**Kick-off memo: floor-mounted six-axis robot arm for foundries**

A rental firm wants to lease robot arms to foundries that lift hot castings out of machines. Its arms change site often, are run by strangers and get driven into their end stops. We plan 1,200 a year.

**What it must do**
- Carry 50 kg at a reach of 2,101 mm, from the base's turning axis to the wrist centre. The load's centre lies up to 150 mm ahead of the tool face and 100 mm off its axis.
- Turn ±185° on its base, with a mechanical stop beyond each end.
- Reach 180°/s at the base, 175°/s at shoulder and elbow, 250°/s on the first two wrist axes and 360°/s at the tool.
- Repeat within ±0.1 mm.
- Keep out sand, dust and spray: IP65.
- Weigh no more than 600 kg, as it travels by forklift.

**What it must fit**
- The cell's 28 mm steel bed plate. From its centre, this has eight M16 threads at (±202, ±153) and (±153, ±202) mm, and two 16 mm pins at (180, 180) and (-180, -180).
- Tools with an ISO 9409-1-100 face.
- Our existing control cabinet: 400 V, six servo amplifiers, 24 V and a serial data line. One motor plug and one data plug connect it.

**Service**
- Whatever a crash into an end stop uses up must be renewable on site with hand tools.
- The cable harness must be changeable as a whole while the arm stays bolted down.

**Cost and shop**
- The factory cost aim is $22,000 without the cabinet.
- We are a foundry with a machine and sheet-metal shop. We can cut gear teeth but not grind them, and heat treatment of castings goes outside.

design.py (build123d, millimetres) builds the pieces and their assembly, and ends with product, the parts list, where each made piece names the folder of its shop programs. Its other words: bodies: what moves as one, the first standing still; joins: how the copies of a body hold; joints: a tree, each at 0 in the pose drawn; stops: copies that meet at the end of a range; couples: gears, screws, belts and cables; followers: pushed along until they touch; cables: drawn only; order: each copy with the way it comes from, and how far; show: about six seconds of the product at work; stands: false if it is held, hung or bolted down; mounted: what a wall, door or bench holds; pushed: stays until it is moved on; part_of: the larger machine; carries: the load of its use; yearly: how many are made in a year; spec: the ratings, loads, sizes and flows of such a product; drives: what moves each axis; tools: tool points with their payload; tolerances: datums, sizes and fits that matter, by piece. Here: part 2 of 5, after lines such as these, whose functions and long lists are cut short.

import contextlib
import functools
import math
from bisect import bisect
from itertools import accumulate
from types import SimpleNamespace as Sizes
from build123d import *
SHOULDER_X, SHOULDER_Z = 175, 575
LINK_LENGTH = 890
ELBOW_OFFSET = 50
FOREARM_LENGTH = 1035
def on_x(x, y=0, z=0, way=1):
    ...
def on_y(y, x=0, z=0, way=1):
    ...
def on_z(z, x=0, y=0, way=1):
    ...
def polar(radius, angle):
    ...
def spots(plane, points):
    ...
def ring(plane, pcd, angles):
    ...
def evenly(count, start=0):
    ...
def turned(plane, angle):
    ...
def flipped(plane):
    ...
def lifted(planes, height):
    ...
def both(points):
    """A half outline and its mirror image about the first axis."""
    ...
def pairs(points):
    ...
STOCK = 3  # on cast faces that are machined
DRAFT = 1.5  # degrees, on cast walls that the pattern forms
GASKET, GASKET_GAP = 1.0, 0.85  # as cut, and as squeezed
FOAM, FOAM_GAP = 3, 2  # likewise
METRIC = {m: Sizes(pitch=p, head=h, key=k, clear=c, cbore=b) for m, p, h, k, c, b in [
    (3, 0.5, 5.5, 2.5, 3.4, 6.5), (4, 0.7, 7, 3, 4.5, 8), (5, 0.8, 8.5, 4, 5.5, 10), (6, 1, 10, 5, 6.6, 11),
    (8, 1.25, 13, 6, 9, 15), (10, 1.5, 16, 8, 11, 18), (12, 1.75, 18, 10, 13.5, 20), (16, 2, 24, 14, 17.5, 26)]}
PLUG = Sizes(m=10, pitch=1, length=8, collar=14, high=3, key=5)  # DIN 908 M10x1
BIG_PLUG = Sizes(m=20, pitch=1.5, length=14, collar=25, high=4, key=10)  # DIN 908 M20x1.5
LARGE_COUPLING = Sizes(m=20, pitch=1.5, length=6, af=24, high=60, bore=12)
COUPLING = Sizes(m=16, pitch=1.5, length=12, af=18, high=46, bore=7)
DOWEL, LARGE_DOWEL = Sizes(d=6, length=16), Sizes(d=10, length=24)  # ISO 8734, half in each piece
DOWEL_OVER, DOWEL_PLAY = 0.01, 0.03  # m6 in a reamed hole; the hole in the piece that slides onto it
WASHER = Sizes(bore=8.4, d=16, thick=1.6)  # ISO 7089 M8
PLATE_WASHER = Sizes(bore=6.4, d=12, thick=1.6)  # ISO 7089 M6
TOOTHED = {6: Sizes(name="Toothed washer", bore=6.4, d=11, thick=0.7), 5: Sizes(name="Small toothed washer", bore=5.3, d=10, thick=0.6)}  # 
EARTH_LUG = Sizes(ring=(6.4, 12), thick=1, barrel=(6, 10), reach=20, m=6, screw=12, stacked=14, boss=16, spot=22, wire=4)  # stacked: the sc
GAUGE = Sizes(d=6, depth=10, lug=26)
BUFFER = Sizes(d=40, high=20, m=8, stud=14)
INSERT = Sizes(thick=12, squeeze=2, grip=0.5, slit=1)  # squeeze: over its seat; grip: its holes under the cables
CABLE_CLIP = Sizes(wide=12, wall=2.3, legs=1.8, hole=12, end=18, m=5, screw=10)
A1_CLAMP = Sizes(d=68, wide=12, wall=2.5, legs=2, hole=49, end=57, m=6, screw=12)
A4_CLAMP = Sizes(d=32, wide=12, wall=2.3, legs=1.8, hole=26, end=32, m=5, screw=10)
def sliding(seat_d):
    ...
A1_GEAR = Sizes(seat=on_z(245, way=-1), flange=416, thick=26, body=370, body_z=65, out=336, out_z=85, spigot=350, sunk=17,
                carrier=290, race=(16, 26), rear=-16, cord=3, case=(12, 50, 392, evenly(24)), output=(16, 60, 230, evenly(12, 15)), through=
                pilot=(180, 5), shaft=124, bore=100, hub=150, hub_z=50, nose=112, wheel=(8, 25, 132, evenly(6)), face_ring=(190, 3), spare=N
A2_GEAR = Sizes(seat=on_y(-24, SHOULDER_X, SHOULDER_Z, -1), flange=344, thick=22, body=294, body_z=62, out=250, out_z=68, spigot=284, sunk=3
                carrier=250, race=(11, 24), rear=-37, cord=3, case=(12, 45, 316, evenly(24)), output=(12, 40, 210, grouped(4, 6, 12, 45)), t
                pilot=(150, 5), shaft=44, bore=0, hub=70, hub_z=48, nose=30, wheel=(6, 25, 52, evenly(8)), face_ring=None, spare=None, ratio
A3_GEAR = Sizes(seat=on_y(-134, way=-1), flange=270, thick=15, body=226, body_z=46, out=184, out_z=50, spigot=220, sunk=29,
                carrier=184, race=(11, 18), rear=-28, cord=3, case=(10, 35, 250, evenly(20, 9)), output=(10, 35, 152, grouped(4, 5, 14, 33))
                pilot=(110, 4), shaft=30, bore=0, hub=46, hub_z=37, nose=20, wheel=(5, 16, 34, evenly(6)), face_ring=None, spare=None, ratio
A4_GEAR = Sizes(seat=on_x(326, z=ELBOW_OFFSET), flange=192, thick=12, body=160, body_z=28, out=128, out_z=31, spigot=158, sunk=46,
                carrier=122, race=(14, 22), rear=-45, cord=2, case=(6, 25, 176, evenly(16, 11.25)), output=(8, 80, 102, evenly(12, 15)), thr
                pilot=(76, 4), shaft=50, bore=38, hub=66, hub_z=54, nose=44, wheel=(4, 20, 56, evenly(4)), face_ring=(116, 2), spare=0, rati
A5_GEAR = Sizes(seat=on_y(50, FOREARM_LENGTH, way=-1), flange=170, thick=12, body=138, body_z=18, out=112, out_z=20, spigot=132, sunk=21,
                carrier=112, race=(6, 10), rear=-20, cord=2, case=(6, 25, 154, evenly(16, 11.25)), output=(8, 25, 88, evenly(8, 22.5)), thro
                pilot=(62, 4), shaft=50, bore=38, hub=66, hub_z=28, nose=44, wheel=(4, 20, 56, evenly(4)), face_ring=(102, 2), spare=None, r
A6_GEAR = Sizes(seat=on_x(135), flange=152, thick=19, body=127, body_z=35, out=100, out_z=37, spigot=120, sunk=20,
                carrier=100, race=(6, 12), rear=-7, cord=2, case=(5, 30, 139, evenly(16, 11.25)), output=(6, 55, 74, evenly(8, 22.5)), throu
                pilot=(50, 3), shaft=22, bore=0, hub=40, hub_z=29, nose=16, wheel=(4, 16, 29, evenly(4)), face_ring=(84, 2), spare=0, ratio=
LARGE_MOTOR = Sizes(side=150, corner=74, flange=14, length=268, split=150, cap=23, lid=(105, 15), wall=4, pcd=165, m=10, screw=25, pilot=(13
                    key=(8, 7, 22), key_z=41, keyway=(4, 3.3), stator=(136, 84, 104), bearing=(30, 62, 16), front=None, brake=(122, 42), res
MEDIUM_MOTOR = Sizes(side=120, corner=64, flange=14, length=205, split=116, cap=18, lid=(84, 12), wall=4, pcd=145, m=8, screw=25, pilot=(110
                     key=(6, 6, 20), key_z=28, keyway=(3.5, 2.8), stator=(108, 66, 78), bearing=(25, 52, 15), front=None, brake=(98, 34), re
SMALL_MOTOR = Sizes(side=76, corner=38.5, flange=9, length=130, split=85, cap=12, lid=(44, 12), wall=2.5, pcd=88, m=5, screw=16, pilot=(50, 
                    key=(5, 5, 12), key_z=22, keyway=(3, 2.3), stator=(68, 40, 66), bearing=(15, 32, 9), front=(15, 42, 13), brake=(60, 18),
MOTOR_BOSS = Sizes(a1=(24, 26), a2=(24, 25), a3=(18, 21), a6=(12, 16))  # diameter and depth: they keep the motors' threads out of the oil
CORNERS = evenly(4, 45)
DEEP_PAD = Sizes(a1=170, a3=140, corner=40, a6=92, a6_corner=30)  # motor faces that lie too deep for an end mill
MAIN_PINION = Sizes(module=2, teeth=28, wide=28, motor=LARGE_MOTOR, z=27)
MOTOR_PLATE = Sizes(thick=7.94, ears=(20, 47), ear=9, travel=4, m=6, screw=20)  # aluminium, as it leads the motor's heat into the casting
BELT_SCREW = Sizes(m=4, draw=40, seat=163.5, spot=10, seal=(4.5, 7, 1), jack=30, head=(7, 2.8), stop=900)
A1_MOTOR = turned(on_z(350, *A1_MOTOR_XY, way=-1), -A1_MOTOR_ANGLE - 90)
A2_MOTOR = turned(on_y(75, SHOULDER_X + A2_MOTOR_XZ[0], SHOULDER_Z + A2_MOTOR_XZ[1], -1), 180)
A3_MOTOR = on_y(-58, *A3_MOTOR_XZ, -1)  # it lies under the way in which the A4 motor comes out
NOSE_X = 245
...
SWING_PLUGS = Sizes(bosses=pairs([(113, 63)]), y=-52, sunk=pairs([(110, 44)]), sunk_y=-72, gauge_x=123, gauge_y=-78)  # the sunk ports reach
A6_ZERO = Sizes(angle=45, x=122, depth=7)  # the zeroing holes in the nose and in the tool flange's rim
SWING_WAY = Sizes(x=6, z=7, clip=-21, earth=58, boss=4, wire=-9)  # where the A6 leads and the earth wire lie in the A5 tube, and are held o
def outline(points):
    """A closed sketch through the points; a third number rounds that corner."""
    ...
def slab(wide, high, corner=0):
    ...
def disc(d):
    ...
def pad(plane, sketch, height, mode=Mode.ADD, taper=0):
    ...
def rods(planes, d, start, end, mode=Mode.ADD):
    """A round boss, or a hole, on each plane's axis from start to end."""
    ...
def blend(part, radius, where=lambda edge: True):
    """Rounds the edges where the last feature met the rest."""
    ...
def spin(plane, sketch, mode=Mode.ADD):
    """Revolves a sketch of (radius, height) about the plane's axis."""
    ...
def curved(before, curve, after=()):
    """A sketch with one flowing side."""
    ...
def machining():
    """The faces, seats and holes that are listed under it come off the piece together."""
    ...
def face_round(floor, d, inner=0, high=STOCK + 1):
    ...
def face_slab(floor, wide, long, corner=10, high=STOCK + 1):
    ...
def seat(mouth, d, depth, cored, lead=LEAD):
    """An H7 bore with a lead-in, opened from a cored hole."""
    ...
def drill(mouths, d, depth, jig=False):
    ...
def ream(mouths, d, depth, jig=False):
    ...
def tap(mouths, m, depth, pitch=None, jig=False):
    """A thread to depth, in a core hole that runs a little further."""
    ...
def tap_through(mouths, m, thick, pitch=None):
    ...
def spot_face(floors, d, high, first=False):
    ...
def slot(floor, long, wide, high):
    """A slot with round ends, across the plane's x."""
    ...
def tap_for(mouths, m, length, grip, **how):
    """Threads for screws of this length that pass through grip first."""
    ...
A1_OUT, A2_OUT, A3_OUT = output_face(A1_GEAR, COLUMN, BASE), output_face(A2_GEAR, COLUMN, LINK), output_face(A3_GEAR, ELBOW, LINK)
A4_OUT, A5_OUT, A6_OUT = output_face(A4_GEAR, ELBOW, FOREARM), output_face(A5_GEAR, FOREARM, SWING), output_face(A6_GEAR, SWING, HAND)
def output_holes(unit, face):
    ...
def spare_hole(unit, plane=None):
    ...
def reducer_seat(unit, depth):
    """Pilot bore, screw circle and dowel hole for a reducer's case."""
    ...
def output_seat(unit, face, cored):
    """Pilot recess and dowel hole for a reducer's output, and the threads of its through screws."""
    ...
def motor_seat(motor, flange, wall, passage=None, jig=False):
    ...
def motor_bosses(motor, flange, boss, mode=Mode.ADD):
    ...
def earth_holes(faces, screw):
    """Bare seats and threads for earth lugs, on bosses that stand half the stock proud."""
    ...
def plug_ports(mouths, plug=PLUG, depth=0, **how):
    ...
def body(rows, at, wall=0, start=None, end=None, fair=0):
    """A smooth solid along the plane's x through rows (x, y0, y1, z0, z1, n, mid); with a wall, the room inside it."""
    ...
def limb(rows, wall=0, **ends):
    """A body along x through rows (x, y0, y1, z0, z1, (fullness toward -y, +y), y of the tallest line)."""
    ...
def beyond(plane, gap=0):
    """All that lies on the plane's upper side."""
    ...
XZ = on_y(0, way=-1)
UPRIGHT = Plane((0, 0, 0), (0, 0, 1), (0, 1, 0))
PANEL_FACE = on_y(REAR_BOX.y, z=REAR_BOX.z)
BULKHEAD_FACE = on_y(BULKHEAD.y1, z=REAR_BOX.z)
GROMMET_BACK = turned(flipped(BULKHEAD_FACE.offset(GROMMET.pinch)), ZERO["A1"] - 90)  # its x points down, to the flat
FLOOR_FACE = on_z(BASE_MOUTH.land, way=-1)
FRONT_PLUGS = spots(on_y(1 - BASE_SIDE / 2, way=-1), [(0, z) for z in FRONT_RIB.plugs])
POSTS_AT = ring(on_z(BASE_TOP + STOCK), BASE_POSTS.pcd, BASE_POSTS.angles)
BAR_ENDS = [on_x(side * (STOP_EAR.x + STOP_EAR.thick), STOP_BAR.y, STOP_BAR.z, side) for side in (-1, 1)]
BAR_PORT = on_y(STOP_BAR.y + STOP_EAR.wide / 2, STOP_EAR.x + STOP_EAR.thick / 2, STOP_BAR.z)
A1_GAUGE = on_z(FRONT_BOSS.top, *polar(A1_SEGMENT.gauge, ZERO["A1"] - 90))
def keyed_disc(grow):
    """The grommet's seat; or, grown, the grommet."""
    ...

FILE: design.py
@functools.cache
def base_casting():
    half, cut = BASE_SIDE / 2, BASE_SIDE / 2 - BASE_CORNER
    boss, foot = on_z(0, y=FRONT_BOSS.y), REAR_BOX.wide / 2 + REAR_BOX.top * math.tan(math.radians(DRAFT))
    with BuildPart() as base:
        add(body([(z, -a, a, -a, a, n) for z, a, n in BASE_FLARE], UPRIGHT))
        add([beyond(Plane(Rot(0, 0, angle) * Pos(BASE_SCOOP, 0, BASE_PLATE) * Rot(0, 90 - DRAFT, 0))) for angle in CORNERS], mode=Mode.SUBTRACT)
        blend(base, 6, lambda e: e.bounding_box().max.Z > BASE_PLATE)
        spin(boss, outline([(0, 15), (FRONT_BOSS.d / 2 + 3, 15), (FRONT_BOSS.d / 2, FRONT_BOSS.top, 6), (0, FRONT_BOSS.top)]))
        blend(base, 8)
        plan = outline([(sx * a, sy * b, 12) for sx, sy in ((1, 1), (-1, 1), (-1, -1), (1, -1)) for a, b in [(half, cut), (cut, half)][::sx * sy]])
        plate = pad(on_z(BASE_RELIEF), plan, BASE_PLATE - BASE_RELIEF, Mode.PRIVATE, DRAFT)
        add(plate.solid().fillet(3, plate.faces().sort_by(Axis.Z)[-1].edges()))
        rib = pad(on_y(-half + 1, way=1), outline([(-FRONT_RIB.wide / 2, -12), (FRONT_RIB.wide / 2, -12), (FRONT_RIB.wide / 2, -FRONT_RIB.top, 23), (-FRONT_RIB.wide / 2, -FRONT_RIB.top, 23)]), 40, Mode.PRIVATE)
        add(rib.solid().fillet(3, rib.faces().sort_by(Axis.Y)[0].edges().sort_by(Axis.Z)[1:]))
        pad(on_y(REAR_BOX.y + STOCK, way=-1), outline([(-foot, BASE_RELIEF), (foot, BASE_RELIEF), (REAR_BOX.wide / 2, REAR_BOX.top, 12), (-REAR_BOX.wide / 2, REAR_BOX.top, 12)]), REAR_BOX.y - 110)
        blend(base, 8, lambda e: e.bounding_box().max.Z > 2 * BASE_PLATE)
        ear, root = STOP_EAR, REAR_BOX.wide / 2 - 8
        knee = REAR_BOX.top - 1 + ear.gusset
        wing = pad(on_y(STOP_BAR.y + ear.wide / 2, way=-1), outline([(root, ear.toe), (ear.x + ear.thick, knee, 20), (ear.x + ear.thick, ear.top, 3), (ear.x, ear.top, 3), (ear.x, knee, 3),
                                                                     (ear.x - ear.gusset, REAR_BOX.top - 1, 8), (root, REAR_BOX.top - 1)]), ear.wide)
        add(wing.mirror(Plane.YZ))
        add([pad(post.offset(-1), disc(BASE_POSTS.d), BASE_POSTS.top - BASE_TOP - STOCK + 1, Mode.PRIVATE, DRAFT) for post in POSTS_AT])
        corner = outline([(BASE_FOOT, BASE_FOOT), (half, BASE_FOOT), (half, cut, 12), (cut, half, 12), (BASE_FOOT, half)])  # it stands on its four corners
        add([pad(turned(on_z(BASE_RELIEF, way=-1), angle), corner, BASE_RELIEF + STOCK, Mode.PRIVATE, DRAFT) for angle in evenly(4)])
        spin(Plane.XY, outline(BASE_ROOM), Mode.SUBTRACT)
        land, lip = BASE_MOUTH.land, FLOOR_PLATE.d / 2 + 2
        spin(Plane.XY, outline([(0, -10), (BASE_MOUTH.recess / 2, -10), (BASE_MOUTH.recess / 2, land + 1), (lip, land + 1), (lip, land - STOCK), (0, land - STOCK)]), Mode.SUBTRACT)
        add(Solid.make_cylinder(FRONT_BOSS.d / 2 - FRONT_BOSS.wall, BASE_ROOF - BASE_MOUTH.rim - 2, boss.offset(BASE_MOUTH.rim + 1)) & beyond(on_y(RIB_BACK.y)), mode=Mode.SUBTRACT)
        pad(on_z(RIB_BACK.floor, y=RIB_BACK.y + RIB_BACK.pocket[1] / 2), slab(*RIB_BACK.pocket, 4), 34, Mode.SUBTRACT)
        inside = REAR_BOX.wide - 2 * REAR_BOX.wall
        pad(on_y(BULKHEAD.y1, z=REAR_BOX.z - 2), slab(inside, REAR_BOX.top - 2 * REAR_BOX.wall - BASE_RELIEF, 6), REAR_BOX.y - REAR_BOX.frame - BULKHEAD.y1, Mode.SUBTRACT)
        pad(on_y(BULKHEAD.y0, z=REAR_BOX.z, way=-1), slab(BULKHEAD.bore + 24, BULKHEAD.bore + 10, 16), 60, Mode.SUBTRACT)
        pad(GROMMET_BACK, keyed_disc(0), INSERT.thick, Mode.SUBTRACT)
        rods([GROMMET_BACK], BULKHEAD.shoulder, 0, 30, Mode.SUBTRACT)
        for x, y, z in (face.offset(STOCK / 2).origin for face in EARTH_FACES):
            pad(on_y(y, x, z - 14, -1), slab(20, 48, 8), 22)
        pad(PANEL_FACE.offset(STOCK + 1), slab(*REAR_BOX.window, 10), -REAR_BOX.frame - STOCK - 2, Mode.SUBTRACT)
        rods([Plane.XY], BASE_WELL[0], BASE_WELL[1], BASE_TOP + 10, Mode.SUBTRACT)
        rods([Plane.XY], A1_TUBE.bore, 100, BASE_TOP, Mode.SUBTRACT)
    return base.part


def make_base():
    with BuildPart() as base, machining():
        add(base_casting())
        for foot in spots(on_z(0, way=-1), pairs([(-180, 180), (180, 180)])):
            face_slab(foot, 140, 140)
        ream(spots(on_z(0, way=-1), [(x, -y) for x, y in LOCATORS.at]), LOCATORS.d, LOCATORS.depth)
        face_round(FLOOR_FACE, FLOOR_PLATE.d + 8, BASE_MOUTH.d - 8)
        tap_for(ring(FLOOR_FACE, FLOOR_PLATE.pcd, FLOOR_PLATE.angles), FLOOR_PLATE.m, FLOOR_PLATE.screw, FLOOR_PLATE.thick + GASKET_GAP)
        spot_face(output_holes(A1_GEAR, on_z(BASE_SEAT, way=-1)), METRIC[A1_GEAR.output[0]].cbore, STOCK)
        spot_face(POSTS_AT, BASE_POSTS.d + 4, BASE_POSTS.top - BASE_TOP, first=True)
        face_round(on_z(BASE_TOP), 350, BASE_WELL[0] - 10)
        output_seat(A1_GEAR, A1_OUT, BASE_WELL[0])
        seat(on_z(BASE_WELL[1]), A1_TUBE.d, BASE_WELL[1] - A1_TUBE.z0, A1_TUBE.bore)
        ream([A1_GAUGE], GAUGE.d, GAUGE.depth)
        spot_face(spots(on_z(ANCHOR.seat), ANCHORS), ANCHOR.spot, 2)
        drill(spots(on_z(0, way=-1), ANCHORS), ANCHOR.hole, BASE_PLATE + 1)
        tap_through(BASE_DRAINS, PLUG.m, BASE_WELL[1] - BASE_ROOF, PLUG.pitch)
        drill(output_holes(A1_GEAR, on_z(BASE_TOP)), METRIC[A1_GEAR.output[0]].clear, BASE_TOP - BASE_ROOF + 2)
        plug_ports(FRONT_PLUGS, BIG_PLUG, 34, jig=True)
        face_slab(PANEL_FACE, REAR_BOX.wide + 12, REAR_BOX.top + 2, 1)
        tap_for(spots(PANEL_FACE, PANEL.holes), PANEL.m, PANEL.screw, PANEL.thick + GASKET_GAP, jig=True)
        earth_holes(EARTH_FACES, EARTH_LUG.screw)
        tap_for(spots(BULKHEAD_FACE, GROMMET_PLATE.holes), GROMMET_PLATE.m, GROMMET_PLATE.screw, GROMMET_PLATE.thick, jig=True)
        drill(BAR_ENDS, STOP_BAR.d, STOP_EAR.thick + 2, jig=True)
        tap_through([BAR_PORT], STOP_BAR.m, (STOP_EAR.wide - STOP_BAR.d) / 2 + 1)
    return base.part


# ================================================================ column
DRUM_AXIS = on_y(0, SHOULDER_X, SHOULDER_Z)
BOX_FOOT = on_z(SHELF.z1, BOX.x, BOX.y)
CARRIER_FOOT = on_z(SHELF.z1, CARRIER.x, BOX.y)
FORK_HOLES = [on_y(side * FORK_LUG.y, way * FORK_LUG.x, FORK_LUG.hole_z, side) for side in (-1, 1) for way in (-1, 1)]
PLATE_FACE = on_y(TURRET_FACE, way=-1)
COLUMN_CLAMP, COLUMN_EARTH = spots(on_y(CLAMP_POST.y, way=-1), [(CLAMP_POST.x, z) for z in (CLAMP_POST.clamp, CLAMP_POST.earth)])


def gauge_lug(mouth, inward, thick):
    """A round-ended lug for a zeroing hole; the plane's x points away from the joint's axis."""
    pad(mouth, outline(both([(-inward, GAUGE.lug / 2), (GAUGE.lug / 2, GAUGE.lug / 2, GAUGE.lug / 2 - 1)])), -thick)


def turret(side, plan):
    with BuildPart() as block:
        pad(on_y(200, way=-1), outline(side), 400)
        pad(on_z(300), outline(plan), 300, Mode.INTERSECT)
    return block.part

@functools.cache
def column_casting():
    motor_pad = slab(LARGE_MOTOR.side + 6, LARGE_MOTOR.side + 6, 20)
    with BuildPart() as room:  # turret, console and neck are one dry room
        add(turret(TURRET_ROOM_SIDE, TURRET_ROOM_PLAN))
        add(body(NECK, UPRIGHT, 12) & beyond(on_z(DECK + 0.5)))
        pad(on_y(RISER.y1, way=-1), outline(CONSOLE.room), RISER.y1 - RISER.y0)
        rods([DRUM_AXIS], 2 * DRUM[1][0] + 14, -130, 130, Mode.SUBTRACT)
        pad(PLATE_FACE.offset(10), outline(CABLE_WINDOW), -30)
        pad(A1_MOTOR.offset(10), slab(LARGE_MOTOR.side + 36, LARGE_MOTOR.side + 36, 30), -105, Mode.SUBTRACT)
    with BuildPart() as column:
        spin(Plane.XY, outline(SKIRT))
        with BuildPart(mode=Mode.PRIVATE) as fork:  # one of the four lugs for the fork pockets
            pad(on_y(170, FORK_LUG.x, (FORK_LUG.z0 + FORK_LUG.z1) / 2), slab(FORK_LUG.wide, FORK_LUG.z1 - FORK_LUG.z0, 5), FORK_LUG.y - 170)
            fillet(fork.faces().sort_by(Axis.Y)[-1].edges(), 3)
            pad(on_z(FORK_LUG.wing_z[0] + 2), outline([(x, y - 1, *r) for x, y, *r in FORK_LUG.wing]), FORK_LUG.wing_z[1] - FORK_LUG.wing_z[0] - 2)
        one, other = fork.part, fork.part.mirror(Plane.YZ)
        add([one, other, Rot(0, 0, 180) * one, Rot(0, 0, 180) * other])
        blend(column, 3)
        add(body(NECK, UPRIGHT))
        rods([DRUM_AXIS], 2 * DRUM[4][0] - 8, 76, 130, Mode.SUBTRACT)
        spin(DRUM_AXIS, outline(DRUM))
        pad(A2_MOTOR.offset(-STOCK), motor_pad, 32)
        pad(on_y(A2_MOTOR.origin.Y + STOCK, A2_MOTOR.origin.X, A2_MOTOR.origin.Z + 20), slab(LARGE_MOTOR.side + 12, LARGE_MOTOR.side + 52, 12), 60, Mode.SUBTRACT)
        add(turret(TURRET_SIDE, TURRET_PLAN))
        pad(on_y(DRUM_FACE - 8, way=-1), outline(STOP_POST), DRUM_FACE - 12 - TURRET_FACE)
        lug = pad(on_y(STOP_LUG.y1, way=-1), outline(STOP_LUG.side), STOP_LUG.y1 - STOP_LUG.y0, Mode.PRIVATE)
        add(lug.solid().fillet(2.5, lug.faces().sort_by(Axis.Y)[0].edges()))
        gauge_lug(A2_GAUGE, LOWER_CAM.gauge - A2_GEAR.flange / 2 - 4, 36)
        pad(on_y(CONSOLE.y1, way=-1), outline(CONSOLE.side), CONSOLE.y1 - CONSOLE.y0)
        pad(on_z(SHELF.z0, (SHELF.x0 + SHELF.x1) / 2, (SHELF.y0 + SHELF.y1) / 2), slab(SHELF.x1 - SHELF.x0, SHELF.y1 - SHELF.y0, 8), SHELF.z1 + STOCK - SHELF.z0)
        rods(spots(CARRIER_FOOT, CARRIER.holes), 14, -17, -6)
        pad(on_y(SHELF.y0 + 2 + EYE.thick, way=-1), outline(EYE.side), EYE.thick)
        pad(A1_MOTOR.offset(-STOCK + 1), slab(LARGE_MOTOR.side + 10, LARGE_MOTOR.side + 10, 16), -82, Mode.SUBTRACT)
        pad(A1_MOTOR.offset(1), slab(DEEP_PAD.a1 + 2, DEEP_PAD.a1 + 2, DEEP_PAD.corner), -18, Mode.SUBTRACT)
        pad(A1_MOTOR.offset(-STOCK), motor_pad, A1_MOTOR.origin.Z + STOCK - 312)
        pad(Plane(Rot(0, 0, -25) * on_y(5, way=-1).location), outline(STOP_RIB), 10)
        spin(Plane.XY, outline(SKIRT_ROOM), Mode.SUBTRACT)
        rods([Plane.XY], A1_SEAL.od + 18, DECK_UNDER - STOCK, DECK_UNDER + 1)
        add(room.part, mode=Mode.SUBTRACT)
        post = CLAMP_POST
        pad(on_z(DECK - 1, post.x, post.y + post.deep / 2), slab(post.wide, post.deep, 3), post.top - DECK + 1)
        rods([COLUMN_EARTH], EARTH_LUG.boss, 0, STOCK / 2)
        spin(DRUM_AXIS, outline(DRUM_ROOM), Mode.SUBTRACT)
        motor_bosses(LARGE_MOTOR, A1_MOTOR, MOTOR_BOSS.a1)
        motor_bosses(LARGE_MOTOR, A2_MOTOR, MOTOR_BOSS.a2)
        rods([Plane.XY], A1_TUBE.d + 6, 300, DECK + 5, Mode.SUBTRACT)
        rods([A1_MOTOR, A2_MOTOR], LARGE_MOTOR.pilot[0] - 2 * STOCK, -10, 12, Mode.SUBTRACT)
        rods([A1_MOTOR], tip_diameter(MAIN_PINION) + 10, 0, 21, Mode.SUBTRACT)
        rods([A2_MOTOR], LARGE_MOTOR.pilot[0] - 2 * STOCK, 0, 21, Mode.SUBTRACT)
    return column.part


def make_column():
    with BuildPart() as column, machining():
        add(column_casting())
        face_round(A1_GEAR.seat, 424, 336)
        reducer_seat(A1_GEAR, A1_GEAR.sunk + 2)
        face_round(on_z(DECK_UNDER - 1, way=-1), A1_SEAL.od + 22, A1_TUBE.d)
        seat(on_z(DECK_UNDER - 1, way=-1), A1_SEAL.od, A1_SEAL.wide + 0.5, A1_TUBE.d + 6)
        face_round(A2_GEAR.seat, A2_GEAR.flange + 1, A2_GEAR.spigot - 10)
        reducer_seat(A2_GEAR, A2_GEAR.sunk + 2)
        ream([A2_GAUGE], GAUGE.d, 38)
        face_slab(flipped(A1_MOTOR), DEEP_PAD.a1, DEEP_PAD.a1, DEEP_PAD.corner)
        motor_seat(LARGE_MOTOR, A1_MOTOR, 9, jig=True)
        face_slab(flipped(A2_MOTOR), LARGE_MOTOR.side + 10, LARGE_MOTOR.side + 10, 12)
        motor_seat(LARGE_MOTOR, A2_MOTOR, 9)
        face_slab(BOX_FOOT, BOX.foot[0] + 12, BOX.foot[1] + 16)
        face_slab(spots(PLATE_FACE, [(-15, DECK + 83)])[0], 270, 165)
        tap_for(spots(BOX_FOOT, BOX.holes), BOX.m, BOX.screw, BOX.foot[2] + GASKET_GAP, jig=True)
        tap_for(spots(CARRIER_FOOT, CARRIER.holes), CARRIER.m, CARRIER.screw, CARRIER.thick, jig=True)
        tap_for(spots(PLATE_FACE, CABLE_PLATE.holes), CABLE_PLATE.m, CABLE_PLATE.screw, CABLE_PLATE.thick + FOAM_GAP, jig=True)
        tap(FORK_HOLES, FORK_LUG.m, 18, jig=True)
        drill([on_y(SHELF.y0 + 2, *EYE.at, -1)], EYE.d, 8, jig=True)
        plug_ports(POWER_PORTS, LARGE_COUPLING, 16, jig=True)
        plug_ports(SIGNAL_PORTS, COUPLING, 16, jig=True)
        tap_for([COLUMN_CLAMP], A1_CLAMP.m, A1_CLAMP.screw, A1_CLAMP.legs, jig=True)
        earth_holes([COLUMN_EARTH], EARTH_LUG.stacked)
        plug_ports(A1_OIL, depth=18, jig=True)
        plug_ports(A2_OIL, depth=19, jig=True)
        spot_face([A2_DRAIN.at], PLUG.collar + 2, 6)
        plug_ports([A2_DRAIN.at])
        drill([A2_DRAIN.at], A2_DRAIN.d, A2_DRAIN.deep)
    return column.part


# ================================================================ link
def flank(inset):
    """The link seen along its axes."""
    side = [(x, half - inset) for x, half in LINK_FLANK]
    ends = [(0, LOWER_HUB.d / 2 - inset, 80), (LINK_LENGTH, UPPER_HUB.d / 2 - inset, 104)]
    (low, top), ways = [(x + polar(r, a)[0], polar(r, a)[1]) for x, r, a in ends], [polar(1, a - 90) for _, _, a in ends]
    with BuildSketch() as sketch:
        with BuildLine():
            for way in (1, -1):
                Spline(*[(x, way * z) for x, z in [low, *side[1:-1], top]], tangents=[(u, way * v) for u, v in ways])
            ThreePointArc(low, (-ends[0][1], 0), (low[0], -low[1]))
            ThreePointArc(top, (LINK_LENGTH + ends[1][1], 0), (top[0], -top[1]))
        make_face()
    return sketch.sketch


def roof(ridge, shift, slope, side):
    """All that lies on one side in y of a ridge line whose two faces fall away at this slope."""
    line = [(x, y + shift) for x, y in ridge]
    face = curved([(line[0][0], side * 500)], line, [(line[-1][0], side * 500)]).face()
    return Solid.extrude(face, Vector(0, 160 * slope, 160)).fuse(Solid.extrude(face, Vector(0, 160 * slope, -160)))


def link_skin(inset):
    with BuildPart() as skin:
        pad(XZ, flank(inset), 400)
        add(roof(LINK_RIDGE, inset, ROOF_SLOPE, -1), mode=Mode.SUBTRACT)
        add(roof(LINK_BACK, -inset, -BACK_SLOPE, 1), mode=Mode.SUBTRACT)
    return skin.part


def between(x0, x1):
    return Solid.make_box(x1 - x0, 1000, 1000, Plane((x0, -500, -500)))


def buffer_seats(cam):
    """Both faces of a cam; their x runs along the joint's axis."""
    middle = Pos(cam.hub, cam.y - BUFFER.d / 2, 0) * Rot(0, 90 - 90 * cam.way, 0)
    return [Plane(middle * Rot(0, -side * angle, 0) * Plane((cam.r, 0, -side * cam.buffer.high), (0, side, 0), (0, 0, side)).location) for side, angle in zip((1, -1), cam.angles)]


def cam_plan(cam, flare=0):
    """The cam seen along its joint's axis, with both faces moved out by flare."""
    corners = [face.from_local_coords((0, side * (BUFFER.d / 2 + 3), flare)) for face, way in zip(buffer_seats(cam), (1, -1)) for side in (way, -way)]
    return outline([(p.X, p.Z, 3) for p in corners])


def cam_face(cam, radius):
    return on_y(cam.y, cam.hub + cam.way * radius)


LINK_BUFFERS = buffer_seats(LOWER_CAM) + buffer_seats(UPPER_CAM)
LINK_CLAMP_HOLES = [p for x, y in LINK_PADS.at for p in spots(on_y(y, way=-1), pairs([(x, LINK_PADS.holes)]))]
LINK_BOSS_HOLES = spots(on_y(LINK_BOSSES.y, way=-1), LINK_BOSSES.at)
LINK_DRAINS = [on_y(LINK_DRAIN.y[k // 2], p.origin.X, p.origin.Z) for k, p in enumerate(sorted(LINK_CLAMP_HOLES + LINK_BOSS_HOLES, key=lambda p: p.origin.X)[2:])]
FEET_AT = [p for x, y in LINK_PADS.at for p in spots(on_y(y, way=-1), pairs([(x, LINK_FEET.z)]))]
SADDLE_SEATS = spots(on_y(SADDLE.seat, way=-1), pairs([(SADDLE.x, SADDLE.holes)]))


@functools.cache
def link_casting():
    hubs = ((LOWER_HUB, A2_OUT), (UPPER_HUB, A3_OUT))
    with BuildPart() as shell:
        add(link_skin(0))
        rims = [e for f in shell.faces() if abs(f.normal_at().Y) < 0.01 for e in f.edges() if abs(e.tangent_at(0.5).Y) < 0.9]
        for hub, face in hubs:
            rods([face], hub.opening, hub.floor + 8, 300, Mode.SUBTRACT)
            blend(shell, 3, lambda e: e.center().Y < face.origin.Y - hub.floor - 9)
        fillet(rims, 4)
    with BuildPart() as room:
        add(link_skin(LINK_WALL) & between(LINK_ROOM_END, LINK_LENGTH - LINK_ROOM_END))
        for hub, face in hubs:
            rods([face], hub.dish, 0, 300, Mode.SUBTRACT)
        add(roof(LINK_RIDGE, GROOVE.depth + LINK_WALL + 1, -GROOVE_SLOPE, -1) & between(SADDLE.x - 20, GROOVE.x1 + 55), mode=Mode.SUBTRACT)
        for x, y in LINK_PADS.at:
            pad(on_y(y + LINK_WALL + 2, x, way=-1), slab(74, 126, 12), 40, Mode.SUBTRACT)
        pad(on_y(SADDLE.foot, SADDLE.x, way=-1), slab(28, SADDLE.wide + 8, 6), 40, Mode.SUBTRACT)
        x, thick, edge = CAM_ROOT.rib
        pad(on_z(-150, x, edge + 50), slab(thick, 100, thick / 2 - 1), 300, Mode.SUBTRACT)
    with BuildPart() as link:
        add(shell.part)
        add(roof(LINK_RIDGE, GROOVE.depth, -GROOVE_SLOPE, -1) & between(GROOVE.x0, GROOVE.x1), mode=Mode.SUBTRACT)
        add([pad(on_y(y, x, way=-1), outline(LINK_PADS.outline), 30, Mode.PRIVATE) for x, y in LINK_PADS.at], mode=Mode.SUBTRACT)
        add([Solid.make_cylinder(LINK_FEET.d / 2, foot.origin.Y - LINK_FEET.y, foot) for foot in FEET_AT])
        add([pad(turned(on_y(LINK_BOSSES.y, x, z), math.copysign(15, z * (x - 400))), outline(LINK_BOSSES.outline), 30, Mode.PRIVATE) for x, z in LINK_BOSSES.at])
        add([Solid.make_cylinder(hub.neck / 2, STOCK + hub.floor - 2, face.offset(-STOCK)) for hub, face in hubs])
        add([pad(on_z(side * (hub.d / 2 - 6), face.origin.X, hub.pad_y, side), disc(HUB_PAD.d), 6 + HUB_PAD.high, Mode.PRIVATE, 10) for hub, face in hubs for side in (1, -1)])
        for cam in (LOWER_CAM, UPPER_CAM):
            pad(on_y(cam.y + STOCK, way=-1), cam_plan(cam), 80)
        loft([on_y(CAM_ROOT.y - deep, way=-1) * cam_plan(LOWER_CAM, flare).face() for deep, flare in ((0, 0), (CAM_ROOT.deep, CAM_ROOT.flare))])
        add(room.part, mode=Mode.SUBTRACT)
        for hub, face in hubs:
            rods([face], hub.relief, -STOCK, 7, Mode.SUBTRACT)
            spin(face, outline([(0, hub.floor + 1 - HUB_DISH), (hub.dish / 4, hub.floor + 1 - HUB_DISH), (hub.dish / 2, hub.floor + 1), (hub.opening / 2, hub.floor + 1, 5), (hub.opening / 2, 300), (0, 300)]), Mode.SUBTRACT)
    return link.part


def make_link():
    with BuildPart() as link, machining():
        add(link_casting())
        for hub, unit, face in ((LOWER_HUB, A2_GEAR, A2_OUT), (UPPER_HUB, A3_GEAR, A3_OUT)):
            face_round(flipped(face), hub.neck + 4, hub.relief - 4)
            output_seat(unit, face, hub.relief)
            screw = METRIC[unit.output[0]]
            spot_face(lifted(output_holes(unit, face), hub.floor), screw.cbore, 2)
            drill([flipped(p) for p in output_holes(unit, face)], screw.clear, hub.floor + 2)
        for cam in (LOWER_CAM, UPPER_CAM):
            face_slab(cam_face(cam, cam.r), BUFFER.d + 18, 2 * BUFFER.d + 24, 3)
            ream([cam_face(cam, cam.gauge)], GAUGE.d, GAUGE.depth)
        drill(LINK_BOSS_HOLES + LINK_DRAINS, LINK_DRAIN.d, 46, jig=True)
        tap_through(LINK_CLAMP_HOLES, LINK_PADS.m, LINK_WALL + 6)
        tap(LINK_BOSS_HOLES, LINK_BOSSES.m, 16, jig=True)
        spot_face(FEET_AT, LINK_FEET.d + 2, 60)
        spot_face(SADDLE_SEATS, TOOTHED[SADDLE.m].d + 1, 16)
        drill(SADDLE_SEATS, METRIC[SADDLE.m].clear, 12)
        tap(LINK_BUFFERS, BUFFER.m, BUFFER.stud + 2, jig=True)
    return link.part


# ================================================================ elbow housing
NOSE_FACE = on_x(NOSE_X, z=ELBOW_OFFSET)
STOP_FACE = on_y(STOP_PAD.y, way=-1)
HOLDER_HOLES = [(INLET.x + u, INLET.z + v) for u, v in HOLDER.holes]
INLET_FACE = on_y(INLET.y, INLET.x, INLET.z, -1)
SIDE_FACE = on_y(SIDE_PAD.y, SIDE_PAD.x, SIDE_PAD.z, -1)
TOP_FACES = spots(on_z(TOP_LUG.top), pairs([(TOP_LUG.x, TOP_LUG.y)]))
PLUG_BRACKET_AT = on_y(PLUG_BRACKET.at[1], PLUG_BRACKET.at[0], PLUG_BRACKET.at[2])
ARM_CLAMP, ARM_EARTH = (turned(on_y(ARM_POST.y, ARM_POST.x, z), -90) for z in (ARM_POST.clamp, ARM_POST.earth))
DRAW_SEAT = on_y(BELT_SCREW.seat, NOSE_X - MOTOR_PLATE.thick / 2, ELBOW_OFFSET)
COVER_SCREW = Sizes(arm=(6, 25, 12), belt=(5, 16, 7), swing=(5, 16, 7))  # thread, length, height of the seat over the seam


def bosses(seam, points, middle, d, start, end, taper=0):
    """Screw bosses that stand in from the wall of a room: each runs outward from its screw, away from the middle."""
    with BuildSketch(mode=Mode.PRIVATE) as boss:
        SlotCenterPoint((15, 0), (0, 0), d)
    feet = [turned(at, math.degrees(math.atan2(3 * (v - middle[1]), u - middle[0]))).offset(start) for (u, v), at in zip(points, spots(seam, points))]
    add([pad(foot, boss.sketch, end - start, Mode.PRIVATE, taper) for foot in feet], mode=Mode.SUBTRACT)


def motor_bay(inset):
    with BuildPart() as bay:
        pad(on_y(MOTOR_BAY.y1, way=-1), outline(MOTOR_BAY.side), MOTOR_BAY.y1 - MOTOR_BAY.y0)
        add([beyond(Plane(at, z_dir=facing)) for at, facing in MOTOR_BAY.bevels], mode=Mode.SUBTRACT)
        offset(amount=MOTOR_BAY.edge - inset)
    return bay.part

@functools.cache
def arm_shell():
    """Housing and cover, before they are parted."""
    opening = [(x, *NOSE_OPENING[:2], NOSE_OPENING[2] + ELBOW_OFFSET, NOSE_OPENING[3] + ELBOW_OFFSET, *NOSE_OPENING[4:]) for x in (NOSE_X - 30, NOSE_X + 10)]
    with BuildPart() as room:
        add(limb(ARM_ROWS[2:], ARM_WALL) - beyond(on_x(NOSE_X - 20)))
        add(motor_bay(ARM_WALL))
        add(limb(opening))
        rods([on_y(0)], BARREL.d - 6, -150, BARREL.y1, Mode.SUBTRACT)
        pad(A3_MOTOR.offset(-STOCK), slab(MEDIUM_MOTOR.side + 4, MEDIUM_MOTOR.side + 4, 18), 10, Mode.SUBTRACT)
        spin(ARM_DENT.at, outline([(0, -ARM_DENT.depth - ARM_WALL), (22, -ARM_DENT.depth - ARM_WALL), (70, 20), (0, 20)]), Mode.SUBTRACT)
        rods(spots(SIDE_FACE, pairs([(0, SIDE_PAD.holes)])), 16, -19, 0, Mode.SUBTRACT)
        pad(on_y(ARM_FACET.y1, z=ARM_WALL, way=-1), outline(ARM_FACET.side), ARM_FACET.y1 - ARM_FACET.y0 + ARM_WALL, Mode.SUBTRACT)
        bosses(ARM_SEAM, ARM_COVER_SCREWS, ARM_MIDDLE, 20, -22, 90)
    with BuildPart() as shell:
        add(limb(ARM_ROWS))
        add(motor_bay(0))
        blend(shell, 14)
        loft([ARM_DENT.at.offset(h) * scale(outline(ARM_DENT.outline), k).face() for h, k in ((16, 1.5), (-ARM_DENT.depth, 0.35))], mode=Mode.SUBTRACT)
        blend(shell, 4)
        rods([A3_GEAR.seat], BARREL.d, STOCK, A3_GEAR.seat.origin.Y - BARREL.y1 + 1)
        blend(shell, 10)
        spin(INLET_FACE, outline([(0, 0), (INLET.d / 2, 0, 4), (INLET.d / 2 + 3, -36), (0, -36)]))
        blend(shell, 4)
        pad(on_y(ARM_FACET.y1, way=-1), outline(ARM_FACET.side), ARM_FACET.y1 - ARM_FACET.y0, Mode.SUBTRACT)
        gauge_lug(A3_GAUGE, 28, 18)
        pad(flipped(spots(A3_OIL[0].offset(DRAIN_FLAT.high), [(DRAIN_FLAT.y - A3_OIL[0].origin.Y, 0)])[0]), slab(*DRAIN_FLAT.size, 3), 14, taper=-DRAIN_FLAT.slope)
        pad(A3_OIL[0], disc(PLUG.collar + 4), 12, Mode.SUBTRACT, -DRAIN_FLAT.slope)
        rods(A3_OIL[1:], PLUG.collar + 6, -10, 0)
        pad(STOP_FACE, outline(STOP_PAD.side), STOP_PAD.y + 84)
        pad(SIDE_FACE, slab(*SIDE_PAD.size, 5), -24)
        add([pad(flipped(top), disc(TOP_LUG.d), 60, Mode.PRIVATE, -DRAFT) for top in TOP_FACES])
        blend(shell, 5)
        for top in TOP_FACES:
            rib = pad(on_y(top.origin.Y + 8, way=-1), outline([(TOP_LUG.x, TOP_LUG.top - 1), (TOP_LUG.x + 10, TOP_LUG.top - 1), (TOP_LUG.toe, 132), (TOP_LUG.toe, 122), (TOP_LUG.x, 122)]), 16, Mode.PRIVATE)
            add(rib & pad(flipped(top), slab(140, 9), 60, Mode.PRIVATE, -DRAFT))
        add(room.part, mode=Mode.SUBTRACT)
        rods(spots(PLUG_BRACKET_AT, PLUG_BRACKET.holes), PLUG_BRACKET.boss, BARREL.y1 - PLUG_BRACKET_AT.origin.Y - 1, STOCK / 2)
        post = ARM_POST
        pad(on_y(post.y, post.x, (post.clamp + post.earth) / 2, -1), slab(post.wide, post.earth - post.clamp + post.wide, post.wide / 2 - 1), post.y - BARREL.y1 + 1)
        rods([ARM_EARTH], EARTH_LUG.boss, 0, STOCK / 2)
        spin(on_y(0), outline(BARREL.room), Mode.SUBTRACT)
        motor_bosses(MEDIUM_MOTOR, A3_MOTOR, MOTOR_BOSS.a3)
        rods([A3_MOTOR], MEDIUM_MOTOR.pilot[0] - 2 * STOCK, -10, 20, Mode.SUBTRACT)
    return shell.part


@functools.cache
def arm_casting():
    return arm_shell() - beyond(ARM_SEAM, STOCK)


def make_elbow_housing():
    with BuildPart() as arm, machining():
        add(arm_casting())
        face_round(A3_GEAR.seat, BARREL.d + 2, A3_GEAR.spigot - 10)
        reducer_seat(A3_GEAR, A3_GEAR.sunk + 2)
        ream([A3_GAUGE], GAUGE.d, 19)
        face_slab(flipped(A3_MOTOR), DEEP_PAD.a3, DEEP_PAD.a3, DEEP_PAD.corner)
        motor_seat(MEDIUM_MOTOR, A3_MOTOR, 9, jig=True)
        spot_face(spots(PLUG_BRACKET_AT, PLUG_BRACKET.holes), EARTH_LUG.spot, STOCK)
        tap_for(spots(PLUG_BRACKET_AT, PLUG_BRACKET.holes), PLUG_BRACKET.m, PLUG_BRACKET.screw, PLUG_BRACKET.thick, jig=True)
        tap_for([ARM_CLAMP], A4_CLAMP.m, A4_CLAMP.screw, A4_CLAMP.legs, jig=True)
        earth_holes([ARM_EARTH], EARTH_LUG.stacked)
        spot_face([DRAW_SEAT], BELT_SCREW.spot, 6)
        drill([DRAW_SEAT], METRIC[BELT_SCREW.m].clear, 15)
        face_slab(spots(NOSE_FACE, [(36, 0)])[0], 300, 230)
        tap_for(spots(NOSE_FACE, NOSE_SCREWS), NOSE_SCREW.m, NOSE_SCREW.length, NOSE_SCREW.grip)
        ream(spots(NOSE_FACE, NOSE_DOWELS), DOWEL.d, DOWEL.length / 2)
        face_slab(spots(ARM_SEAM, [(180, 0)])[0], 440, 340)
        m, length, grip = COVER_SCREW.arm
        tap_for(spots(ARM_SEAM, ARM_COVER_SCREWS), m, length, grip)
        tap_for(spots(STOP_FACE, STOP_PAD.holes), STOP_PAD.m, STOP_PAD.screw, BRACKET.thick)
        tap_for(spots(STOP_FACE, HOLDER_HOLES), HOLDER.m, HOLDER.screw, HOLDER.thick + BRACKET.thick)
        tap([INLET_FACE], CONDUIT_FITTING.m, 30, CONDUIT_FITTING.pitch)
        tap(spots(SIDE_FACE, pairs([(0, SIDE_PAD.holes)])), SIDE_PAD.m, 10)
        tap(TOP_FACES, TOP_LUG.m, 16, jig=True)
        plug_ports(ARM_FIXTURE, depth=16, jig=True)
        plug_ports(A3_OIL, depth=21, jig=True)
    return arm.part


def cover_casting(shell, seam):
    """The part of a shell that lies beyond its seam, laid with the seam on z = 0."""
    return seam.offset(GASKET_GAP).to_local_coords(shell & beyond(seam, GASKET_GAP - 2))


def head_notches(points, middle, screw):
    """Cast open toward the cover's edge, where a counterbore would leave a fin."""
    m, _, grip = screw
    bosses(Plane.XY, points, middle, METRIC[m].cbore + 0.6, grip + 1, 90, -1)


def cover_holes(points, screw, high):
    m, _, grip = screw
    earthing, *others = spots(on_z(grip - GASKET_GAP), points)
    spot_face([earthing], TOOTHED[m].d + 1, high)
    spot_face(others, METRIC[m].cbore, high)
    drill(spots(on_z(0, way=-1), [(u, -v) for u, v in points]), METRIC[m].clear, grip + 1)


@functools.cache
def elbow_cover_casting():
    with BuildPart() as cover:
        add(cover_casting(arm_shell(), ARM_SEAM))
        head_notches(ARM_COVER_SCREWS[-4:], ARM_MIDDLE, COVER_SCREW.arm)
    return cover.part


@functools.cache
def make_elbow_cover():
    with BuildPart() as cover, machining():
        add(elbow_cover_casting())
        face_slab(on_z(0, 180, way=-1), 440, 340)
        cover_holes(ARM_COVER_SCREWS, COVER_SCREW.arm, 90)
    return cover.part


NOSE_PORT = on_z(ELBOW_OFFSET + NOSE_PLUG.z, NOSE_PLUG.x, way=-1)
NOSE_CAP = on_z(ELBOW_OFFSET + NOSE_PLUG.gauge_z, NOSE_PLUG.gauge_x, way=-1)
NOSE_SEAT_PLANE = NOSE_FACE.offset(NOSE_SCREW.grip)


def plate_ears(plate):
    return spots(plate, pairs([MOTOR_PLATE.ears]))


@functools.cache
def nose_casting():
    with BuildPart() as nose:
        for x in (NOSE_X - STOCK, BELT_CASE.x):
            with BuildSketch(on_x(x, BELT_CASE.y, ELBOW_OFFSET)):
                Ellipse(*[half - (x - NOSE_X) * math.tan(math.radians(DRAFT)) for half in BELT_CASE.half], rotation=180)
                Rectangle(400, 400, align=(Align.MIN, Align.CENTER), mode=Mode.INTERSECT)
        loft(ruled=True)
        fillet(nose.faces().sort_by(Axis.X)[-1].edges().sort_by(Axis.Y)[1:], BELT_CASE.edge)
        spin(on_x(0, z=ELBOW_OFFSET), outline([(0, NOSE_CONE[0][1]), *NOSE_CONE, (0, NOSE_CONE[-1][1])]))
        rods([NOSE_PORT], 24, -12, 0)
        rods([NOSE_CAP], 19, -12, 0)
        rods([on_x(0, z=ELBOW_OFFSET)], BELT_ROOM.d, NOSE_X - 10, 340, Mode.SUBTRACT)
        reach = A4_PLATE.origin.Y + MOTOR_PLATE.travel / 2 + BELT_ROOM.small / 2
        pad(NOSE_FACE.offset(-10), outline(both([(0, 50), (reach, BELT_ROOM.small / 2 - 4, 26)])), BELT_ROOM.x - NOSE_X + 10, Mode.SUBTRACT)
    return nose.part


def make_elbow_nose():
    with BuildPart() as nose, machining():
        add(nose_casting())
        back = flipped(NOSE_FACE)
        face_slab(spots(back, [(36, 0)])[0], 300, 230)
        face_round(A4_GEAR.seat, 200, A4_GEAR.spigot - 12)
        reducer_seat(A4_GEAR, A4_GEAR.sunk + 2)
        ream(spare_hole(A4_GEAR), GAUGE.d, GAUGE.depth)
        spot_face(spots(NOSE_SEAT_PLANE, NOSE_SCREWS), METRIC[NOSE_SCREW.m].cbore, 62)
        drill([flipped(p) for p in spots(NOSE_FACE, NOSE_SCREWS)], METRIC[NOSE_SCREW.m].clear, NOSE_SCREW.grip + 1)
        ream(spots(back, NOSE_DOWELS), DOWEL.d + DOWEL_PLAY, DOWEL.length / 2 + 1)
        tap_for([flipped(p) for p in plate_ears(A4_PLATE.offset(MOTOR_PLATE.thick))], MOTOR_PLATE.m, MOTOR_PLATE.screw, MOTOR_PLATE.thick + PLATE_WASHER.thick)
        plug_ports([NOSE_PORT], depth=10, jig=True)
        plug_ports([NOSE_CAP], jig=True)
    return nose.part


# ================================================================ forearm and wrist
TUBE_FACE = on_x(TUBE_X1)
WRIST_PIN = ring(TUBE_FACE, SCOOP.pcd, [0])
COUPLINGS_AT = [flipped(p) for p in spots(TUBE_FACE.offset(-SCOOP.pilot[1]), pairs([COUPLING_EAR.at]))]
CLAMP_BRACKET_AT = on_x(TUBE_X1 - SCOOP.pilot[1], CLAMP_BRACKET.y, way=-1)
WRIST_EARTH = on_x(TUBE_X1 - SCOOP.pilot[1], WRIST_EARS.y, way=-1)
A4_GAUGE = flipped(spare_hole(A4_GEAR, A4_OUT)[0])
NOTCH_SEATS = ring(on_x(WRIST_NOTCHES.x), 2 * WRIST_NOTCHES.r, WRIST_NOTCHES.angles)


def guard_seat(unit, face):
    seat(flipped(face.offset(unit.pilot[1] + 0.5)), GUARD_TUBE.foot, GUARD_TUBE.seat, GUARD_TUBE.cored, 0.5)


@functools.cache
def forearm_casting():
    axis = on_x(0)
    with BuildPart() as tube:
        spin(axis, curved([(0, TUBE_X1 + STOCK), (0, TUBE_X0 - STOCK)], TUBE_SKIN, [(TUBE_END, 753), (TUBE_END, TUBE_X1 + STOCK)]))
        band = curved([(100, TUBE_FLAT[0][1])], TUBE_FLAT, [(100, TUBE_FLAT[-1][1])])
        for side in (1, -1):
            pad(Plane((0, 0, side * 50), (0, side, 0), (0, 0, -side)), band, 100, Mode.SUBTRACT)
        pad(on_z(TUBE_PAD.top, TUBE_PAD.x, way=-1), slab(*TUBE_PAD.size, 6), 10, taper=-20)
        lug = pad(on_y(TUBE_LUG.foot, TUBE_LUG.x), slab(*TUBE_LUG.size, 4), TUBE_LUG.top - TUBE_LUG.foot, Mode.PRIVATE, DRAFT)
        add(lug.solid().fillet(2.5, lug.faces().sort_by(Axis.Y)[-1].edges()))
        with BuildPart(mode=Mode.PRIVATE) as scoop:  # room for a pair of screws and their key
            def mouth(x, floor, half):
                return on_x(x) * outline(both([(floor, half - 4, 7), (floor + 40, half + 14)]))
            loft([mouth(SCOOP.x1 - STOCK / 2, SCOOP.floor, SCOOP.half).face(), mouth(SCOOP.x0 + 18, SCOOP.floor + 2, SCOOP.half - 4).face(), mouth(SCOOP.x0 - 6, SCOOP.floor + 12, SCOOP.half - 9).face()])
        add([Rot(angle, 0, 0) * scoop.part for angle in CORNERS], mode=Mode.SUBTRACT)
        spin(axis, outline(TUBE_ROOM), Mode.SUBTRACT)
        pocket = pad(on_z(-TUBE_POCKET.wide / 2), outline(TUBE_POCKET.side), TUBE_POCKET.wide, Mode.PRIVATE)
        add([Rot(angle, 0, 0) * pocket for angle in evenly(4)], mode=Mode.SUBTRACT)
    return tube.part


def make_forearm():
    long, wide, floor = SCOOP.seat
    with BuildPart() as tube:
        add(forearm_casting())
        with machining():
            face_round(flipped(A4_OUT), 160, 24)
            output_seat(A4_GEAR, A4_OUT, GUARD_TUBE.cored)
            guard_seat(A4_GEAR, A4_OUT)
            ream([A4_GAUGE], GAUGE.d, TUBE_LUG.x + TUBE_LUG.size[0] / 2 + 1 - TUBE_X0)
            face_round(TUBE_FACE, 178, 100)
            seat(TUBE_FACE, SCOOP.pilot[0], SCOOP.pilot[1] + 0.5, 106, WRIST_RING.lead)
            drill(ring(TUBE_FACE, SCOOP.pcd, SCOOP.angles), METRIC[SCOOP.m].clear, TUBE_X1 - SCOOP.x1 + 2)
            ream(WRIST_PIN, DOWEL.d + DOWEL_PLAY, DOWEL.length / 2 + 1)
        with machining():
            for angle in CORNERS:
                slot(Plane(Rot(angle, 0, 0) * Pos(SCOOP.x1 - wide / 2, 0, floor)), long, wide, TUBE_END + 1 - floor)
    return tube.part


CHEEK_SEAM = on_y(CHEEK.y)
CHEEK_END = dict(end=(87, "z"), fair=8)


def wrist_scoops(grow):
    r = WRIST_SCOOP.radius + grow
    with BuildPart() as scoop:
        pad(Plane(Pos(FOREARM_LENGTH, 0, 0) * Rot(0, WRIST_SCOOP.angle, 0) * on_x(40).location), outline([(-r - 2, -r, r - 1), (r, -r, r - 1), (r, r), (-r - 2, r)]), 170)
        rods([on_y(0, FOREARM_LENGTH)], CHEEK.d + 5 - grow, -100, 100, Mode.SUBTRACT)
    return [scoop.part, scoop.part.mirror(Plane.XY)]


def wrist_notch(grow):
    notch, half = WRIST_NOTCHES, WRIST_NOTCHES.wide / 2 + grow
    with BuildPart() as block:
        pad(on_x(notch.x - grow), outline(both([(notch.floor - grow, half - 3, 8 + grow), (notch.floor + 40, half + 6)])), notch.long + grow)
    return block.part


def wrist_facets(grow):
    facet = beyond(WRIST_FACET.at, -grow) & between(WRIST_FACET.x0, WRIST_FACET.x1) & beyond(on_y(A5_GEAR.seat.origin.Y, way=-1))
    return [facet, facet.mirror(Plane.XY)]


@functools.cache
def wrist_shell():
    hub, front = on_y(0, FOREARM_LENGTH), WRIST_FRONT
    with BuildPart() as room:
        rows = [(x - front.back * (front.x0 < x < front.x1), *rest) for x, *rest in WRIST_ROWS]
        add(limb(rows, WRIST_WALL, **CHEEK_END) & beyond(on_x(TUBE_X1 + WRIST_FLANGE)))
        add(wrist_facets(WRIST_WALL), mode=Mode.SUBTRACT)
        rods([on_x(0)], 106, TUBE_X1 - 20, TUBE_X1 + 30)
        pad(A5_PLATE.offset(CHEEK.y + STOCK + 1 - A5_PLATE.origin.Y), slab(SMALL_MOTOR.side + 8, SMALL_MOTOR.side + 8, 12), -54)
        for angle in WRIST_NOTCHES.angles:
            add(Rot(angle, 0, 0) * wrist_notch(WRIST_WALL), mode=Mode.SUBTRACT)
        rods(NOTCH_SEATS, 14, -18, 0, Mode.SUBTRACT)
        rods([A5_GAUGE], 16, -15, 0, Mode.SUBTRACT)
        rods([CHEEK_SCREW.at], CHEEK_SCREW.recess + 7, -15, 6, Mode.SUBTRACT)
        for side, mouth in zip((-1, 1), COUPLINGS_AT):
            pad(spots(mouth.offset(STOCK), [(0, -side * 8)])[0], slab(COUPLING_EAR.wide, COUPLING_EAR.wide + 16, 11), -COUPLING_EAR.thick - STOCK, Mode.SUBTRACT)
        for side, (wide, long) in ((-1, WRIST_EARS.bracket), (1, WRIST_EARS.earth)):
            pad(on_x(WRIST_EARTH.origin.X - STOCK, side * (WRIST_EARS.y + 8)), slab(wide + 16, long, 8), WRIST_EARS.thick + STOCK, Mode.SUBTRACT)
        pad(on_x(BELT_SCREW.stop, A5_PLATE.origin.Y), slab(20, 16, 3), 26, Mode.SUBTRACT)
        rods([WRIST_PORT], 26, -10, 30, Mode.SUBTRACT)
        add(wrist_scoops(WRIST_WALL), mode=Mode.SUBTRACT)
        rods([hub], CHEEK.d - 2, 40, 70, Mode.SUBTRACT)
        beam = CHEEK_BEAMS
        for side in (1, -1):
            pad(on_z(side * beam.z, way=side), outline([(beam.x0, 0), (beam.x1, 0), (beam.x1, side * beam.top, 6), (beam.x0, side * beam.top, 6)]), 40, Mode.SUBTRACT)
        pad(on_y(beam.floor - 1, (beam.floor_x + beam.x1) / 2, way=-1), slab(beam.x1 - beam.floor_x, 2 * beam.z + 2), 60, Mode.SUBTRACT)
        for ear in plate_ears(A5_PLATE):
            boss, web = spots(ear, [(0, math.copysign(out, -ear.origin.Z)) for out in (3, 25)])
            pad(boss.offset(STOCK), slab(22, 20, 6), -22, Mode.SUBTRACT)
            pad(web.offset(-2), slab(20, 40), -16, Mode.SUBTRACT)
        bosses(CHEEK_SEAM, BELT_COVER_SCREWS, (FOREARM_LENGTH - 80, 0), 16, -16, 40)
    with BuildPart() as shell:
        add(limb(WRIST_ROWS, **CHEEK_END))
        rods([hub], CHEEK.d, A5_GEAR.seat.origin.Y - STOCK, 74)
        add(wrist_scoops(0), mode=Mode.SUBTRACT)
        add(wrist_facets(0), mode=Mode.SUBTRACT)
        add([Rot(angle, 0, 0) * wrist_notch(0) for angle in WRIST_NOTCHES.angles], mode=Mode.SUBTRACT)
        rods([CHEEK_SCREW.at], CHEEK_SCREW.recess, 0, 12, Mode.SUBTRACT)
        add(room.part, mode=Mode.SUBTRACT)
        rods([hub], A5_GEAR.spigot - 2 * STOCK, 40, 80, Mode.SUBTRACT)
    return shell.part


@functools.cache
def wrist_casting():
    with BuildPart() as wrist:
        add(wrist_shell() - beyond(CHEEK_SEAM, STOCK))
        *on_beams, on_floor = spots(CHEEK_SEAM, BELT_GUARD.holes)
        rods(on_beams, BELT_GUARD.boss, -18, STOCK)
        rods([on_floor], BELT_GUARD.boss, CHEEK_BEAMS.floor - CHEEK.y - 2, STOCK)
    return wrist.part


def make_wrist_body():
    with BuildPart() as wrist, machining():
        add(wrist_casting())
        back = flipped(TUBE_FACE)
        face_round(back.offset(SCOOP.pilot[1]), 190, 54)
        face_round(back, 200, sliding(SCOOP.pilot[0]), SCOOP.pilot[1] + 1)
        tap_for(ring(back, SCOOP.pcd, SCOOP.angles), SCOOP.m, SCOOP.screw, TUBE_X1 - SCOOP.x1 + WASHER.thick)
        ream([flipped(p) for p in WRIST_PIN], DOWEL.d, DOWEL.length / 2)
        tap(COUPLINGS_AT, COUPLING.m, COUPLING_EAR.thick + 4, COUPLING.pitch)
        tap_for(spots(CLAMP_BRACKET_AT, CLAMP_BRACKET.holes), CLAMP_BRACKET.m, CLAMP_BRACKET.screw, CLAMP_BRACKET.thick)
        tap([WRIST_EARTH], EARTH_LUG.m, WRIST_EARS.thick + 3)
        face_round(A5_GEAR.seat, CHEEK.d + 0.6, A5_GEAR.spigot - 12)
        reducer_seat(A5_GEAR, A5_GEAR.sunk + 1)
        face_slab(spots(CHEEK_SEAM, [(945, 0)])[0], 380, 200)
        m, length, grip = COVER_SCREW.belt
        tap_for(spots(CHEEK_SEAM, BELT_COVER_SCREWS), m, length, grip)
        tap_for(spots(CHEEK_SEAM, BELT_GUARD.holes), BELT_GUARD.m, BELT_GUARD.screw, BELT_GUARD.spacer[2] + BELT_GUARD.thick)
        spot_face([WRIST_PORT], PLUG.collar + 2, 30)
        plug_ports([WRIST_PORT], depth=13)
        spot_face(plate_ears(A5_PLATE), 32, STOCK + 1)
        tap_for(plate_ears(A5_PLATE), MOTOR_PLATE.m, MOTOR_PLATE.screw, MOTOR_PLATE.thick + PLATE_WASHER.thick)
        tap_for(NOTCH_SEATS, WRIST_NOTCHES.m, WRIST_NOTCHES.screw, 0, jig=True)
        tap_for([CHEEK_SCREW.at], CHEEK_SCREW.m, CHEEK_SCREW.length, 0, jig=True)
        ream([A5_GAUGE], GAUGE.d, GAUGE.depth, jig=True)
    return wrist.part

@functools.cache
def belt_cover_casting():
    return cover_casting(wrist_shell(), CHEEK_SEAM)


@functools.cache
def make_belt_cover():
    with BuildPart() as cover, machining():
        add(belt_cover_casting())
        face_slab(on_z(0, 945, way=-1), 380, 200)
        cover_holes(BELT_COVER_SCREWS, COVER_SCREW.belt, 30)
    return cover.part


SWING_MIDDLE = (-110, 0)
SWING_PORTS = spots(on_y(SWING_PLUGS.y, way=-1), SWING_PLUGS.bosses) + spots(on_y(SWING_PLUGS.sunk_y, way=-1), SWING_PLUGS.sunk)
SWING_CAP = on_y(SWING_PLUGS.gauge_y, SWING_PLUGS.gauge_x, way=-1)
A6_GAUGE = Plane(Rot(A6_ZERO.angle, 0, 0) * on_y(SWING_NOSE.d / 2, A6_ZERO.x).location)
HUB_BACK = on_y(A5_OUT.origin.Y - SWING_HUB_WALL - 1, way=-1)
SWING_CLIPS = [turned(at, 90 * side) for side in (-1, 1) for at in spots(HUB_BACK, [(SWING_WAY.clip, side * (SWING_WAY.z + CABLE_CLIP.hole))])]  # power, resolver
SWING_EARTH = spots(HUB_BACK.offset(SWING_WAY.boss), [(SWING_WAY.earth, 0)])[0]


@functools.cache
def swing_shell():
    across = Plane((0, 0, 0), (0, 1, 0), (0, 0, -1))
    hub_y = A5_OUT.origin.Y

    def lid(inset):
        y = SWING_FACE + inset
        return pad(on_x(-150), outline(both([(y + 100 * SWING_ROOF, 100), (y - 40, 100)]) + [(y, 0)]), 300, Mode.PRIVATE)
    skin = body(SWING_ROWS, across) - lid(0)
    skin = skin.solid().fillet(3, [e for e in skin.edges() if e.bounding_box().max.Y < SWING_FACE + 6 and abs(e.center().Z) > 1])
    with BuildPart() as room:
        add(body(SWING_ROWS, across, SWING_WALL) - lid(SWING_WALL) - beyond(on_y(hub_y - SWING_HUB_WALL - 1)) - beyond(on_x(A6_MOTOR.origin.X - 2)))
        bosses(SWING_SEAM, SWING_COVER_SCREWS, SWING_MIDDLE, 18, -15, 90)
    with BuildPart() as nose:
        rods([on_x(0)], SWING_NOSE.d, SWING_NOSE.x0, A6_GEAR.seat.origin.X + STOCK)
        rods([on_y(hub_y - 2)], SWING_NOSE.clear, 0, 80, Mode.SUBTRACT)
    with BuildPart() as gear_room:
        rods([on_x(0)], A6_GEAR.spigot - 2 * STOCK, A6_MOTOR.origin.X + A6_WALL, 150)
        rods([on_y(hub_y - 8)], SWING_NOSE.clear + 2 * SWING_NOSE.wall, 0, 80, Mode.SUBTRACT)
        motor_bosses(SMALL_MOTOR, A6_MOTOR, MOTOR_BOSS.a6, Mode.SUBTRACT)
    with BuildPart() as shell:
        add(skin)
        add(nose.part)
        rods(SWING_PORTS[:2], 20, -34, 0)
        rods([SWING_CAP], 18, -10, 0)
        add(room.part, mode=Mode.SUBTRACT)
        add(gear_room.part, mode=Mode.SUBTRACT)
        rods([SWING_EARTH], EARTH_LUG.boss, -SWING_WAY.boss - 1, STOCK / 2)
        rods([A6_MOTOR], 34, -10, 20, Mode.SUBTRACT)
        rods([A5_OUT], GUARD_TUBE.cored, -10, 30, Mode.SUBTRACT)
    return shell.part


@functools.cache
def swing_casting():
    return swing_shell() - beyond(SWING_SEAM, STOCK)


def make_swing_housing():
    with BuildPart() as swing, machining():
        add(swing_casting())
        face_round(flipped(A5_OUT), 170, 24)
        output_seat(A5_GEAR, A5_OUT, GUARD_TUBE.cored)
        guard_seat(A5_GEAR, A5_OUT)
        screw = METRIC[A5_GEAR.output[0]]
        spot_face(lifted(output_holes(A5_GEAR, A5_OUT), SWING_HUB_WALL), screw.cbore, 2)
        drill([flipped(p) for p in output_holes(A5_GEAR, A5_OUT)], screw.clear, SWING_HUB_WALL + 2)
        face_round(A6_GEAR.seat, 156, 108)
        reducer_seat(A6_GEAR, A6_GEAR.sunk + 2)
        ream(spare_hole(A6_GEAR), GAUGE.d, A6_GEAR.seat.origin.X - SWING_NOSE.clear / 2 + 1)
        face_slab(spots(SWING_SEAM, [(-110, 0)])[0], 290, 190)
        face_slab(flipped(A6_MOTOR), DEEP_PAD.a6, DEEP_PAD.a6, DEEP_PAD.a6_corner, 3)
        motor_seat(SMALL_MOTOR, A6_MOTOR, SMALL_MOTOR.pilot[1] + 0.5, 34, jig=True)
        m, length, grip = COVER_SCREW.swing
        tap_for(spots(SWING_SEAM, SWING_COVER_SCREWS), m, length, grip)
        spot_face(SWING_PORTS[2:], PLUG.collar + 2, 30)
        plug_ports(SWING_PORTS)
        drill(SWING_PORTS[2:], 8, 46)
        spot_face([SWING_CAP], PLUG.collar + 2, 20)
        plug_ports([SWING_CAP])
        ream([A6_GAUGE], GAUGE.d, A6_ZERO.depth, jig=True)
        tap_through(SWING_CLIPS, CABLE_CLIP.m, SWING_HUB_WALL + 1 - A5_GEAR.pilot[1] - 0.5)
        earth_holes([SWING_EARTH], EARTH_LUG.screw)
    return swing.part
